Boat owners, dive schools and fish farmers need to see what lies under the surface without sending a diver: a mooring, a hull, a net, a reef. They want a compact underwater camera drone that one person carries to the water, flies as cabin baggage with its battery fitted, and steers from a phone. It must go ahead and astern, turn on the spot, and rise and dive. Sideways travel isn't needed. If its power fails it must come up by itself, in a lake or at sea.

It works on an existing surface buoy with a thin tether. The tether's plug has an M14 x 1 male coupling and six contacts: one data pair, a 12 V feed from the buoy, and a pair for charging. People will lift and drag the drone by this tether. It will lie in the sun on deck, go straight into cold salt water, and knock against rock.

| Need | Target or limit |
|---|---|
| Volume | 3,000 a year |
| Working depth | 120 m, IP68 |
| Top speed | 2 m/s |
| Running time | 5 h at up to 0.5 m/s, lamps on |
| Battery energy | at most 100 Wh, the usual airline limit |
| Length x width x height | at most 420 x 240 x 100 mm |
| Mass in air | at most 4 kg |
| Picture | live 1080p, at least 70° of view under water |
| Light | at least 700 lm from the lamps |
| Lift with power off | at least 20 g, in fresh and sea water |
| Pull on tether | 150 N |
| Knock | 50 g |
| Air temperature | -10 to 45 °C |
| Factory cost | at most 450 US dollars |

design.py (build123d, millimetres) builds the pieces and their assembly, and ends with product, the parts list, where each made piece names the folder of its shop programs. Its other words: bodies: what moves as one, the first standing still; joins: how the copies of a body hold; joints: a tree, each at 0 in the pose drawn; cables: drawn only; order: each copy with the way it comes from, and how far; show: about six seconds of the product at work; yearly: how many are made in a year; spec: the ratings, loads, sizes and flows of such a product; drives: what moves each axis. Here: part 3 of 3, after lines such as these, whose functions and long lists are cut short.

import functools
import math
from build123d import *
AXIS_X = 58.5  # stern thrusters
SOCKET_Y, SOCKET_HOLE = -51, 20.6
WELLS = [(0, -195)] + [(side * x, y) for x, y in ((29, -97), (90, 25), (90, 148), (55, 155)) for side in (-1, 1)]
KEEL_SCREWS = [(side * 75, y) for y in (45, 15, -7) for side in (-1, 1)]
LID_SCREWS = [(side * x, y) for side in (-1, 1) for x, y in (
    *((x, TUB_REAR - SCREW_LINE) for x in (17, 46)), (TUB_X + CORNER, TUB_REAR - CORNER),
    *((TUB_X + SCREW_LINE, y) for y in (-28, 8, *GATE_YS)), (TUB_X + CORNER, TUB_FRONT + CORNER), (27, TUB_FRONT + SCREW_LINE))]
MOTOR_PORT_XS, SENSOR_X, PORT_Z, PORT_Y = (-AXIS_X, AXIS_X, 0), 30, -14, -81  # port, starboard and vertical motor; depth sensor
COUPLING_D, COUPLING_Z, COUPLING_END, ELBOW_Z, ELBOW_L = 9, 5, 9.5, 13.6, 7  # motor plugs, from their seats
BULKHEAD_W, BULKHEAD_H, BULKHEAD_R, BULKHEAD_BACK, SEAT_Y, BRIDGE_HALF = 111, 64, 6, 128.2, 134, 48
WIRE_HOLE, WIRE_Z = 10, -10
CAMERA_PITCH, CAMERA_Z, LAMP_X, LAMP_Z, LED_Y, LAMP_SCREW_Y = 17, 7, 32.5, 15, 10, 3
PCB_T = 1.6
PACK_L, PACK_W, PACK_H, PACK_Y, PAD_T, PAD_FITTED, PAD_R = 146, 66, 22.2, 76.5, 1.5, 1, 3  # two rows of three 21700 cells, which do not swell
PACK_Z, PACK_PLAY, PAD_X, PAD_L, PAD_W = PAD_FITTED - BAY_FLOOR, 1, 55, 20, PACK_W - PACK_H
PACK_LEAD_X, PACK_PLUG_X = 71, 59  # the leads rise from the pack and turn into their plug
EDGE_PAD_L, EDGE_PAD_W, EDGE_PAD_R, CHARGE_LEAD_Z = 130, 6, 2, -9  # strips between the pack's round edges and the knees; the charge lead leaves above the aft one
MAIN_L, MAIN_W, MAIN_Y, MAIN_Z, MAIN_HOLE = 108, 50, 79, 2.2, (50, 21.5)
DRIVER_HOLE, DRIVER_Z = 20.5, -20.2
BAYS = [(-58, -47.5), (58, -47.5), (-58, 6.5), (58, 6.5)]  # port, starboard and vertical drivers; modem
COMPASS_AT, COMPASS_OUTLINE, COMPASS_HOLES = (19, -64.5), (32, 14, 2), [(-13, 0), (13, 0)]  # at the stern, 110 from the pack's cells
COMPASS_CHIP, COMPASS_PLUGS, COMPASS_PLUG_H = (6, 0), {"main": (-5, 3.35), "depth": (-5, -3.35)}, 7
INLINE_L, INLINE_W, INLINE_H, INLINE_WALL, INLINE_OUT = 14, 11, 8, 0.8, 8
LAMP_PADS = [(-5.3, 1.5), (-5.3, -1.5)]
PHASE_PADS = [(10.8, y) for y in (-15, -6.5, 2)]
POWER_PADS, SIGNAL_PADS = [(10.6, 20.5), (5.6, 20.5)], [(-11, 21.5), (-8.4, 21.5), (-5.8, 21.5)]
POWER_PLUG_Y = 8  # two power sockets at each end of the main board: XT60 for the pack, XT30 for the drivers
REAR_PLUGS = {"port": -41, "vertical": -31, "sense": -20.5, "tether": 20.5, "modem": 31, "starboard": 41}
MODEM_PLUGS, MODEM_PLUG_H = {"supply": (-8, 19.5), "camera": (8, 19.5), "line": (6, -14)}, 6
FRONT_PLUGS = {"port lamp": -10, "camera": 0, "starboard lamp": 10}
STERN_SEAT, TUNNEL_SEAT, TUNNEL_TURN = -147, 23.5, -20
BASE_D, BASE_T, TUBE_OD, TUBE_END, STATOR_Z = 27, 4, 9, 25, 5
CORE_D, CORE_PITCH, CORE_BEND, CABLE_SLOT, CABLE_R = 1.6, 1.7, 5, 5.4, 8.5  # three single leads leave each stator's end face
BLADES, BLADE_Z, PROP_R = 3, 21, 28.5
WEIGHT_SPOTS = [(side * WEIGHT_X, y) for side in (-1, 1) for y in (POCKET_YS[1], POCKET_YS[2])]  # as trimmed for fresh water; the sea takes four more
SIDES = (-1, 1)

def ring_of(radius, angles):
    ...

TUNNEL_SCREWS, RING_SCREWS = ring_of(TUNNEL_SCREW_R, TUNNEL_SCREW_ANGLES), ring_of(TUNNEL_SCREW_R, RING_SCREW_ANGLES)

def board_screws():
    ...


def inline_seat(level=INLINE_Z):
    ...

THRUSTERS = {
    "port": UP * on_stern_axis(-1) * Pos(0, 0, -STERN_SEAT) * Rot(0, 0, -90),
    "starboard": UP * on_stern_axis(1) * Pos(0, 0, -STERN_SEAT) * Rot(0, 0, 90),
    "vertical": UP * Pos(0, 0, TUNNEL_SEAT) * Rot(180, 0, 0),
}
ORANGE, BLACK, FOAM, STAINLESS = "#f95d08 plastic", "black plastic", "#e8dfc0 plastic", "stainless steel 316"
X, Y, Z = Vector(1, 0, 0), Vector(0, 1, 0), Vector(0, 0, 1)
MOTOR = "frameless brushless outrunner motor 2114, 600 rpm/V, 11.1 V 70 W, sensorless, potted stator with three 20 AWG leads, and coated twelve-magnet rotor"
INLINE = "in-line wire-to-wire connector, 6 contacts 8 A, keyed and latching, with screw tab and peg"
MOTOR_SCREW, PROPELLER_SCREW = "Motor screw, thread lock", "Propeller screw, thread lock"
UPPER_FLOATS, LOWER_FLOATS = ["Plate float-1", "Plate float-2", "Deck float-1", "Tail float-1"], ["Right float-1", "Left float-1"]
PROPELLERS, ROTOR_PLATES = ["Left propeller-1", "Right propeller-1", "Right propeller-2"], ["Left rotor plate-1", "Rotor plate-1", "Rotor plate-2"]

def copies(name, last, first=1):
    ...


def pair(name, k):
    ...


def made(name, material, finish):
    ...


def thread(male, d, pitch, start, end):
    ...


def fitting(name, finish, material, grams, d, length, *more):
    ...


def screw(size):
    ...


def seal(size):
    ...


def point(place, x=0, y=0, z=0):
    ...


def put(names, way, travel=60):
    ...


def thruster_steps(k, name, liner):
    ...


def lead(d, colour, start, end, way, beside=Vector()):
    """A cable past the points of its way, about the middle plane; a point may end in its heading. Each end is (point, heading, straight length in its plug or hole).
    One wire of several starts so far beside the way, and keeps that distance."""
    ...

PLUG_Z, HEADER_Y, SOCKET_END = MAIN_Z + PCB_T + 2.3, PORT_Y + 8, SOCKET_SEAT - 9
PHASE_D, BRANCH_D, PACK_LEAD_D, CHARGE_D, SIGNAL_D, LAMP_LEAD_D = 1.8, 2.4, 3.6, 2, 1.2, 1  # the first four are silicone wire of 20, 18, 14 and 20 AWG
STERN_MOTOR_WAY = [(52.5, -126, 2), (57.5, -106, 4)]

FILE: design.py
VERTICAL_MOTOR_WAY = [(0, -CABLE_R - CORE_BEND, TUNNEL_SEAT, -Y), (0, -29.5, TUNNEL_SEAT, -Y), (5, -39, 23), (12.6, -51, 21), (10.5, -74, 11), (2, -91, 3)]
STERN_PHASE_WAYS = [[(-1, -7.5, -15), (4, 0.5, -3), (15, -7.5, -2)], [(6, -10.5, -10)], [(6, -5.5, -9)]]  # from the middle of the bay
VERTICAL_PHASE_WAYS = [[(-9, -59, -17), (-25, -46, -16), (-35, -35, -13), (-46, -25, -10), (-47, -12, -11)],
                       [(-11, -61, -16), (-26, -48, -15), (-34, -37, -11), (-46, -21, -7.5), (-47, -5, -10)],
                       [(-13, -62.5, -12.5), (-30, -54, -14), (-30.5, -38, -8), (-48.5, -20, -5), (-47.5, -1, -8)]]
TAIL_WAY = [(11, -52, -4), (24, -53, -4, X), (31.5, -60.5, -4, -Y), (24, -68, -4, -X), (-22, -67, -5, -X), (-30, -59, -6, Y), (-22, -51, -7.5, X), (-6, -54, -11.5)]  # its loop lets the lid be lifted 100 and unplugged
POWER_WAYS = {
    "port": [[(-75, 58, 7), (-48.5, 41.5, -1), (-47.5, 30.5, -8.5), (-55.5, -18, -4)], [(-71.5, 56, 4), (-49.5, 38, -1.5), (-48, 32, -4.5), (-52.5, -13.5, -5.5)]],
    "starboard": [[(71.5, 54.5, 7), (50, 39, -2), (47.5, 33.5, -3.5), (60, -22, -4)], [(75.5, 57, 10), (48, 42, 4.5), (44.5, 33, -3), (53, -12.5, -4)]],
    "vertical": [[(-75.5, 75, 12), (-52, 45.5, 8), (-52, 35, -3.5)], [(-75, 72, 9), (-56, 46, 8), (-54, 36.5, -4.5)]],
    "charge": [[(47, 24, -11), (46, -21, -8), (39, -34, -8.5)], [(54.5, 22, -9.5), (49, -20, -10.5), (42, -34, -11)]],
}
SIGNAL_WAYS = {
    "port": [(-46, 38, 0), (-46, 33, -2), (-59, -20, -3.5)],
    "starboard": [(47, 38, -1), (46, 29, -2), (49.5, -14, -3)],
    "vertical": [(-31, 38, 0), (-43, 27, -6), (-57, 27, -10)],
    "compass": [(-15, 46.5, 5, X), (13, 46, 2, X), (26.5, 36, -0.5), (39.5, 20, -4), (45.5, -19, -5), (34.5, -40, -6.5), (28, -52, -7.5), (19.5, -57, -6)],
    "depth": [(26, -67, -11), (19, -67.5, -8)],
    "tether": [(27.5, 39.5, 0.5), (40.5, 16.5, -1.5), (48, -23.5, -2.5), (38.5, -34, -13.5)],
    "line": [(38, -40, -12.5), (51, -31.5, -6.5), (58, -21, -5.5)],
    "modem": [(31, 37.5, -2), (40, 27, -4)],
    "video": [(3, 109.5, -4), (8, 111, 8), (20, 89, 13), (45, 58, 10), (51, 43, 2), (57, 30, -4)],
    "camera": [(-0.5, 110.5, 3.5), (-1, 111.5, -7.5)],
}
LAMP_WAYS = {1: [(8, 112, 2), (2, 114, -7), (1, 124, -8), (2, 134, -8), (10, 138, -6), (22, 141, -1)],  # to the upper and the lower pad
             -1: [(10, 111, 3), (3, 114, -11), (1, 123, -12), (3, 135, -11), (11, 138, -9), (22, 141, -5)]}


def inline_end(x, across=0, up=0):
    """A point on the in-line connector's end at x, and the heading from the lid's side to the tub's."""
    return point(inline_seat(), x, across, INLINE_H / 2 + up), point(inline_seat(), 1) - point(inline_seat())


def onto_bay(bay, spot, height=PCB_T):
    return (BAYS[bay][0] + spot[0], BAYS[bay][1] + spot[1], DRIVER_Z + height), -Z, 0


def rear_plug(name):
    return (REAR_PLUGS[name], MAIN_Y - MAIN_W / 2, PLUG_Z), -Y, 2


def front_plug(name, across=0):
    return (FRONT_PLUGS[name] + across, MAIN_Y + MAIN_W / 2, PLUG_Z), Y, 2


def mirrored(way, side):
    return [(side * x, y, z) for x, y, z in way]


def motor_cables():
    elbow = lambda x: ((x, PORT_Y - ELBOW_Z, PORT_Z + ELBOW_L), -Z, 0)
    leads = []
    for across in (-CORE_PITCH, 0, CORE_PITCH):
        leads += [lead(CORE_D, "black", ((side * (AXIS_X - CABLE_R), STERN_SEAT - STATOR_Z, 0), Y, 9), elbow(side * AXIS_X), mirrored(STERN_MOTOR_WAY, side), Z * across) for side in SIDES]
        leads.append(lead(CORE_D, "black", ((0, -CABLE_R, TUNNEL_SEAT - STATOR_Z), Z, 0), elbow(0), VERTICAL_MOTOR_WAY, X * across))
    for bay, (u, v) in enumerate(BAYS[:3]):
        for k, colour in enumerate(("yellow", "blue", "green")):
            way = [(u + x, v + y, z) for x, y, z in STERN_PHASE_WAYS[k]] if bay < 2 else VERTICAL_PHASE_WAYS[k]
            leads.append(lead(PHASE_D, colour, ((MOTOR_PORT_XS[bay] + 2 * (1 - k), HEADER_Y, PORT_Z), Y, 0), onto_bay(bay, PHASE_PADS[k]), way))
    return leads


def power_cables():
    leads, level, bend, top = [], PLUG_Z + 1.8, PACK_LEAD_X - PACK_PLUG_X, PACK_Z + PACK_H
    for pole, colour in enumerate(("red", "black")):
        for bay, (name, side, way) in enumerate(zip(THRUSTERS, (-1, 1, -1), (-1, -1, 1))):
            plug = (side * MAIN_L / 2, MAIN_Y + way * POWER_PLUG_Y - side * (2.5 - 5 * pole), PLUG_Z), X * side, 8
            leads.append(lead(BRANCH_D, colour, plug, onto_bay(bay, POWER_PADS[pole]), POWER_WAYS[name][pole]))
        y = MAIN_Y + POWER_PLUG_Y + 3.6 * (2 * pole - 1)
        turn = [(PACK_PLUG_X + u, y, level - bend + v) for u, v in ring_of(bend, (60, 30))]
        leads.append(lead(PACK_LEAD_D, colour, ((PACK_PLUG_X - 12, y, level), X, 12), ((PACK_LEAD_X, y, top), -Z, level - bend - top), turn))
        shoulder = math.sqrt((PACK_H / 2) ** 2 - (CHARGE_LEAD_Z - PACK_Z - PACK_H / 2) ** 2)
        charge = (48 + 2.4 * pole, PACK_Y - PAD_W / 2 - shoulder, CHARGE_LEAD_Z), -Y, 0
        spot, heading = inline_end(INLINE_L / 2, 1.1 - 2.2 * pole, 1)
        leads.append(lead(CHARGE_D, colour, charge, (spot, -heading, 0), POWER_WAYS["charge"][pole]))
    return leads

def socket_tails():
    """The tether socket's own leads: the charge wires, the buoy's feed and the modem's pair."""
    start, end = ((0, SOCKET_Y, SOCKET_END), -Z, 0), (*inline_end(-INLINE_L / 2 - INLINE_OUT), 0)
    wires = ((CHARGE_D, "red", X + Y), (CHARGE_D, "black", X - Y), (SIGNAL_D, "yellow", Y - X), (SIGNAL_D, "yellow", -X - Y))
    return [lead(d, colour, start, end, TAIL_WAY, corner * (d / 2 + 0.1)) for d, colour, corner in wires]


def signal_cables():
    modem = lambda name: onto_bay(3, MODEM_PLUGS[name], MODEM_PLUG_H)
    camera = lambda x, heading: ((x, SEAT_Y + CAMERA_Z - 3, WIRE_Z), heading, 22)
    compass = lambda name: (Vector(*COMPASS_AT, DRIVER_Z + COMPASS_PLUG_H) + Vector(COMPASS_PLUGS[name]), -Z, 0)
    (wake, heading), (line, _) = (inline_end(INLINE_L / 2, across, -1.5) for across in (1.1, -1.1))
    ends = {
        **{name: ("white", rear_plug(name), onto_bay(bay, SIGNAL_PADS[1])) for bay, name in enumerate(THRUSTERS)},
        "compass": ("grey", rear_plug("sense"), compass("main")),
        "depth": ("grey", ((SENSOR_X, HEADER_Y, PORT_Z), Y, 0), compass("depth")),
        "tether": ("yellow", rear_plug("tether"), (wake, -heading, 0)),
        "line": ("yellow", (line, heading, 0), modem("line")),
        "modem": ("grey", rear_plug("modem"), modem("supply")),
        "video": ("blue", camera(2, -Y), modem("camera")),
        "camera": ("grey", front_plug("camera"), camera(-1, Y)),
    }
    leads = [lead(SIGNAL_D, *ends[name], way) for name, way in SIGNAL_WAYS.items()]
    for side, name in zip(SIDES, ("port lamp", "starboard lamp")):
        for (u, v), colour, pin in zip(LAMP_PADS, ("red", "black"), (1, -1)):
            pad = (side * (LAMP_X + u), SEAT_Y + LAMP_Z, -side * v), Y, 0
            leads.append(lead(LAMP_LEAD_D, colour, front_plug(name, 0.6 * pin), pad, mirrored(LAMP_WAYS[-side * pin], side)))
    return leads


product = {
    "name": "Geneinno Poseidon underwater camera drone (ROV)",
    "yearly": 3000,
    "pieces": {
        **made("Upper shell", "ASA", ORANGE),
        **made("Lower shell", "ASA", ORANGE),
        **made("Lower guard", "ASA", ORANGE),
        **made("Side panel", "ASA", BLACK),
        **made("Right float", "foam", FOAM),
        **made("Left float", "foam", FOAM),
        **made("Tail float", "foam", FOAM),
        **made("Deck float", "foam", FOAM),
        **made("Plate float", "foam", FOAM),
        **made("Trim weight", STAINLESS, STAINLESS),
        **made("Pressure tub", "aluminium A380", "dark grey paint"),
        **made("Pressure lid", "aluminium A380", "dark grey paint"),
        **made("Window", "PC", "clear"),
        **made("Window clamp", "aluminium 5052-H32", "black anodised aluminium"),
        **made("Lens bezel", "PC", BLACK),
        **made("Camera surround", "ABS", BLACK),
        **made("Battery pad", "foam", "black foam"),
        **made("Edge pad", "foam", "black foam"),
        **made("Battery cover", "ABS V0", BLACK),
        **made("Main board", "FR4", "green plastic"),
        **made("Compass board", "FR4", "green plastic"),
        **made("Speed controller", "FR4", "green plastic"),
        **made("Lamp board", "FR4", "white plastic"),
        **made("Duct liner", "PP-GF30", BLACK),
        **made("Tunnel liner", "PP-GF30", BLACK),
        **made("Right propeller", "PBT-GF30", BLACK),
        **made("Left propeller", "PBT-GF30", BLACK),
        **made("Motor base", "aluminium 6061-T6", "black anodised aluminium"),
        **made("Rotor plate", "aluminium 6061-T6", "black anodised aluminium"),
        **made("Left rotor plate", "aluminium 6061-T6", "black anodised aluminium"),
        **made("Motor shaft", STAINLESS, STAINLESS),
        "Motor stator": {"bought": MOTOR, "material": "epoxy", "finish": "#27452e plastic", "grams": 27},
        "Motor rotor": {"bought": MOTOR, "material": "epoxy", "finish": "black paint", "grams": 22},
        # Full ceramic bearings, rings and balls of zirconia in a PTFE cage, which run in the water
        "Bearing outer ring": {"bought": "BEARING 683", "material": "zirconia ceramic", "finish": "white plastic"},
        "Bearing inner ring": {"bought": "BEARING 683", "material": "zirconia ceramic", "finish": "white plastic"},
        "Shim": {"bought": "shim washer 3 x 4.5 x 0.3", "material": STAINLESS, "finish": STAINLESS},
        "Shaft clip": {"bought": "DIN6799 2.3", "material": STAINLESS},
        "Battery": {"bought": "lithium-ion battery 3S2P of 21700 cells, 11.1 V 9 Ah, with 30 A protection board, thermistor, XT60 plug on 14 AWG leads, and a charge lead behind a blocking diode and a 7.5 A fuse", "finish": "#2a62b8 plastic", "grams": 465},
        "Camera": {"bought": "IP camera module 38 x 38, 1/2.9 inch, 1080p30, 120 degree M12 lens, 5 V 1.5 W", "finish": BLACK, "grams": 22},
        "Tether modem": {"bought": "two-wire Ethernet tether modem module, 5 V 1 W", "finish": "#1d3f7a plastic", "grams": 12},
        "LED": {"bought": "white power LED 7070, 3 V 1.5 W, 200 lm", "finish": "#f2df3a plastic", "grams": 0.3},
        "Reflector": {"bought": "LED reflector 12.5 x 4.7, wide beam, metallised", "material": "PC", "finish": "chrome", "grams": 0.1},
        "Thermal pad": {"bought": "thermal pad 8 x 33 x 1.5, 3 W/mK, self-adhesive", "material": "silicone", "finish": "#7fa6c9 rubber"},
        "Desiccant": {"bought": "silica gel sachet 2 g, self-adhesive", "finish": "white plastic", "grams": 2},
        "Tether socket": fitting("wet-side tether socket, 6 contacts, keyed, M14 x 1 coupling inside its collar, M12 x 1, with 160 mm leads, 200 m", BLACK, "aluminium 6061-T6", 14, 12, 9),
        "Inline socket": {"bought": INLINE, "material": "nylon", "finish": BLACK, "grams": 1.2},
        "Inline plug": {"bought": INLINE, "material": "nylon", "finish": BLACK, "grams": 1},
        "Motor socket": {"bought": "wet-side flanged bulkhead socket, 3 contacts 15 A, keyed, M9 x 0.75 coupling, 10 mm spigot, 200 m", "material": "aluminium 6061-T6", "finish": "black anodised aluminium", "grams": 5,
                         "threads": [thread(True, COUPLING_D, 0.75, COUPLING_Z, COUPLING_END)]},
        "Motor plug": {"bought": "wet-side right-angle plug, 3 contacts 15 A, keyed, M9 x 0.75 coupling nut, 200 m", "material": "TPU", "finish": BLACK, "grams": 2, "threads": [thread(False, COUPLING_D, 0.75, COUPLING_Z + 0.5, COUPLING_END)]},
        "Depth sensor": fitting("gel-filled depth and temperature sensor, 30 bar, I2C, 3.3 V, M10 x 1", "black anodised aluminium", "aluminium 6061-T6", 6, 10, 8),
        "Relief valve": fitting("pressure relief valve with vacuum test port, opens at 1 bar, M10 x 1, 200 m", "black anodised aluminium", "aluminium 6061-T6", 6, 10, 6),
        "Anode": {"bought": "zinc disc anode 14 x 5, for M3", "material": "zinc", "finish": "zinc"},
        "Dowel": screw("ISO2338 3x8"),
        "Ear sleeve": {"bought": "split compression limiter for M3, 3.2 x 4.5 x 2.5", "material": STAINLESS, "finish": STAINLESS},
        "Lid seal": seal("O-ring 212 x 2, stretched into its groove"),
        "Window seal": seal("O-ring 78 x 2, stretched into its groove"),
        "Tunnel seal": seal("O-ring 74 x 2, stretched into its groove"),
        "Port seal": seal("ORING 10x1.5"),
        "Socket seal": seal("ORING 12x1.5"),
        "Wire sleeve": {"bought": "silicone sleeve 8 x 10, 18 long", "material": "silicone", "finish": "black rubber"},
        "Insert": {"bought": "INSERT M3x6", "material": STAINLESS, "finish": STAINLESS},
        # The wet screws in tub and lid go in with insulating jointing compound, but the thruster's with thread lock and the anode's bare; the lands outside the seals are greased
        **{f"{name} screw": screw(size) for size, names in {
            "ISO4762 M3x8": ("Shell",), "ISO4762 M3x10": ("Lid", "Anode"), "ISO4762 M3x12": ("Tunnel", "Window"), "ISO4762 M2x6": ("Lamp", "Board", "Socket", "Inline"), "ISO4762 M2x8": ("Cover",),
            "ISO10642 M3x20": ("Guard",), "ISO10642 M2x8": ("Keel",), "TAPPING 2.9x9.5": ("Duct",), "TAPPING 2.2x6": ("Main board",)}.items() for name in names},
        MOTOR_SCREW: screw("ISO10642 M2x6"),
        PROPELLER_SCREW: screw("ISO4762 M3x8"),
        "Camera screw": {"bought": "ISO7045 M2x20", "finish": "blackened steel"},
    },
    "bodies": {
        "hull": ["Lower shell-1"],
        **{f"{name} rotor": [PROPELLERS[k - 1], *pair(PROPELLER_SCREW, k), ROTOR_PLATES[k - 1], *pair("Bearing inner ring", k), *(f"{piece}-{k}" for piece in ("Motor rotor", "Motor shaft", "Shim", "Shaft clip"))]
           for k, name in enumerate(THRUSTERS, 1)},
    },
    "joins": [
        *[[name, "Upper shell-1", "press"] for name in copies("Insert", len(WELLS))],  # knurled and set with heat
        *[[name, shell, "snap"] for name in copies("Side panel", 2) for shell in ("Upper shell-1", "Lower shell-1")],
        *[[name, "Upper shell-1", "glue"] for name in UPPER_FLOATS],
        *[[name, "Lower shell-1", "glue"] for name in LOWER_FLOATS],
        ["Lens bezel-1", "Window-1", "glue"],
        *[[name, "Camera surround-1", "glue"] for name in copies("Reflector", 4)],
        *[[name, "Pressure tub-1", "press"] for name in ("Wire sleeve-1", *copies("Dowel", 2))],
        *[[name, "Pressure tub-1", "glue"] for name in ("Desiccant-1", *copies("Thermal pad", 3))],  # self-adhesive, like the battery pads
        *[[name, "Battery-1", "glue"] for name in copies("Battery pad", 4) + copies("Edge pad", 2)],
        *[[name, "Tunnel liner-1", "press"] for name in copies("Ear sleeve", 3)],
        *[[name, f"Lamp board-{k}", "solder"] for k in (1, 2) for name in pair("LED", k)],
        *[[name, f"Motor base-{k}", "press"] for k in (1, 2, 3) for name in (f"Motor stator-{k}", *pair("Bearing outer ring", k))],
        *[[f"{name}-{k}", ROTOR_PLATES[k - 1], "press"] for k in (1, 2, 3) for name in ("Motor rotor", "Motor shaft")],
        *[[name, f"Motor shaft-{k}", "press"] for k in (1, 2, 3) for name in pair("Bearing inner ring", k)],  # a light transition fit, so that the rotor can be pressed out once its clip is off
    ],
    "joints": [{"name": f"{name} propeller", "type": "hinge", "on": "hull", "moves": f"{name} rotor", "at": list(point(place, z=BLADE_Z)), "axis": list(point(place, z=1) - point(place))} for name, place in THRUSTERS.items()],
    "drives": [{"joint": f"{name} propeller", "by": [f"Motor stator-{k}", f"Motor rotor-{k}"], "rated": 0.1, "peak": 0.18, "speed": 28800} for k, name in enumerate(THRUSTERS, 1)],
    # Rails: the pack gives 11.1 V through its protection board, 14 AWG leads, an XT60 plug, a 30 A fuse and the main switch.
    #   The buoy holds that switch shut with 12 V through the tether. The open socket carries no voltage, so pulling the plug cuts the drives, wet or dry.
    #   VBAT 11.1 V, 26 A at most: three speed controllers, each 6.3 A rated, 7 A at 2 m/s, 8.4 A at full throttle and 11.3 A at peak, by XT30 plugs on 18 AWG.
    #   Each branch has a 15 A fuse and a shunt; the controller throttles a branch to 11.5 A and the three to 25 A together, and stops a fouled propeller.
    #   Each speed controller feeds its motor's three phases by 20 AWG leads, a keyed bulkhead socket and the motor's plug.
    #   +7V 1 A from a converter: two lamp boards, each with two LEDs in series on a 0.5 A current sink, dimmed by a MOSFET.
    #   +5V 1 A from a converter: camera and tether modem. +3V3 0.1 A: controller, motion sensor and current amplifiers.
    #   One lead takes +3V3 and I2C aft to the compass board, far from the pack and the power copper, and a second goes on to the depth sensor.
    # The controller sends each speed controller a pulse train and reads its telemetry; the camera has a serial line to the controller and Ethernet to the modem.
    # In a turn the stern propellers' reactions add, so the controller keeps their sum to 0.04 N m, which heels the hull 10 degrees.
    # The socket's six contacts are the modem's pair, the buoy's feed and the pack's charge lead, which its diode keeps dead; all six pass the in-line plug.
    # A lead of several cores is drawn as one cable, and the small plugs at the boards are left off
    "cables": motor_cables() + power_cables() + socket_tails() + signal_cables(),
    # A motor's shaft is pressed through the bearing at the tube's end while a hollow anvil, put up the empty tube, backs the inner ring.
    # The bearing in the flange goes in last, under a sleeve that bears on both its rings, with the shaft's end on the anvil and a fork under the flange.
    # The housing is closed and proved under vacuum and pressure before the thrusters are plugged in.
    # Each motor's plug is part of its leads, and is listed where it is mated. At the stern it goes through the cup's floor ahead of the motor;
    # in the tunnel it goes up between the struts, and the leads are laid sideways through the notch, one by one, before the motor is seated.
    "order": [
        *(step for k, (name, liner) in enumerate(zip(THRUSTERS, ("Duct liner-1", "Duct liner-2", "Tunnel liner-1")), 1) for step in thruster_steps(k, name, liner)),
        *({"group": f"lamp {k}", "steps": [{"put": [f"Lamp board-{k}"]}, put(pair("LED", k), Y, 10)]} for k in (1, 2)),
        {"group": "lid", "steps": [{"put": ["Pressure lid-1"]}, put(["Socket seal-1", "Port seal-5"], Z), put(["Tether socket-1", "Relief valve-1"], Z), put("Anode-1", Z), put("Anode screw-1", Z),
                                   put(["Lid seal-1", "Tunnel seal-1"], -Z, 10)]},
        {"group": "window", "steps": [{"put": ["Window-1"]}, put("Window seal-1", -Y, 10), put("Lens bezel-1", Y, 10)]},
        {"group": "surround", "steps": [{"put": ["Camera surround-1"]}, put(copies("Reflector", 4), Y, 10)]},
        {"group": "pack", "steps": [{"put": ["Battery-1"]}, put(pair("Battery pad", 1), -Z, 10), put(pair("Battery pad", 2), Z, 10), put("Edge pad-1", -Y, 10), put("Edge pad-2", Y, 10)]},
        {"group": "housing", "steps": [
            {"put": ["Pressure tub-1"]},
            put(copies("Dowel", 2), Z, 20), put(copies("Port seal", 4), -Y, 20), put([*copies("Motor socket", 3), "Depth sensor-1"], -Y, 30), put(copies("Socket screw", 6), -Y, 30),
            put("Wire sleeve-1", Y, 30), put("@lamp 1", Y), put("@lamp 2", Y), put(copies("Lamp screw", 4), Y),
            put("Camera-1", Y), put("@surround", Y), put(copies("Camera screw", 4), Y),
            put("@window", Y), put("Window clamp-1", Y), put(copies("Window screw", 8), Y),
            put(copies("Thermal pad", 3), Z), put([*copies("Speed controller", 3), "Tether modem-1", "Compass board-1"], Z), put(copies("Board screw", len(board_screws())), Z),
            put("Inline socket-1", Z), put("Inline screw-1", Z),
            put("@pack", Z), put("Battery cover-1", Z), put(copies("Cover screw", 4), Z),
            put("Main board-1", Z), put(copies("Main board screw", 4), Z), put("Desiccant-1", Z),
            put("Inline plug-1", -inline_end(0)[1], 10), put("@lid", Z), put(copies("Lid screw", len(LID_SCREWS + RING_SCREWS)), Z),
            put("@vertical thruster", Z, 80), put(copies("Tunnel screw", 3), Z), put("Motor plug-3", -Y, 10)]},
        {"group": "upper shell", "steps": [{"put": ["Upper shell-1"]}, put(copies("Insert", len(WELLS)), -Z, 20), put(UPPER_FLOATS, -Z)]},
        {"put": ["Lower shell-1"]},
        put(LOWER_FLOATS, Z),
        put("@housing", Z, 90), put(copies("Keel screw", len(KEEL_SCREWS)), -Z, 30),
        put("@port thruster", Z, 80), put("@starboard thruster", Z, 80), put(copies("Duct screw", 4), Z), put(copies("Motor plug", 2), -Y, COUPLING_END - COUPLING_Z),
        put("@upper shell", Z, 80), put(copies("Shell screw", len(WELLS)), -Z),
        put("Lower guard-1", -Z), put(copies("Guard screw", 3), -Z),
        *(put([f"Trim weight-{k}" for k, (x, _) in enumerate(WEIGHT_SPOTS, 1) if x * side > 0], X * side, 30) for side in SIDES),
        put("Side panel-1", -X, 20), put("Side panel-2", X, 20),
    ],
    "show": [
        {"light": True, "seconds": 0.5},
        {"move": {"vertical propeller": 1080}, "seconds": 1.5, "steady": True},
        {"move": {"port propeller": 1440, "starboard propeller": -1440, "vertical propeller": 1440}, "seconds": 2, "steady": True},
        {"move": {"port propeller": 2160, "starboard propeller": -720}, "seconds": 1, "steady": True},
        {"move": {"vertical propeller": 360}, "seconds": 1.5, "steady": True},
    ],
    "spec": {"size": [208, 376, 86], "grams": 3460, "depth_m": 120, "ip": 68, "volts": 11.1, "watts": 200, "run_hours": 5, "rpm": 4800, "celsius": [-10, 45], "use": "outdoor, wet",
             "loads": [{"on": "Tether socket-1", "newtons": 150, "way": [0, 0, 1]}, *({"joint": f"{name} propeller", "newton_metres": 0.18} for name in THRUSTERS)]},
}
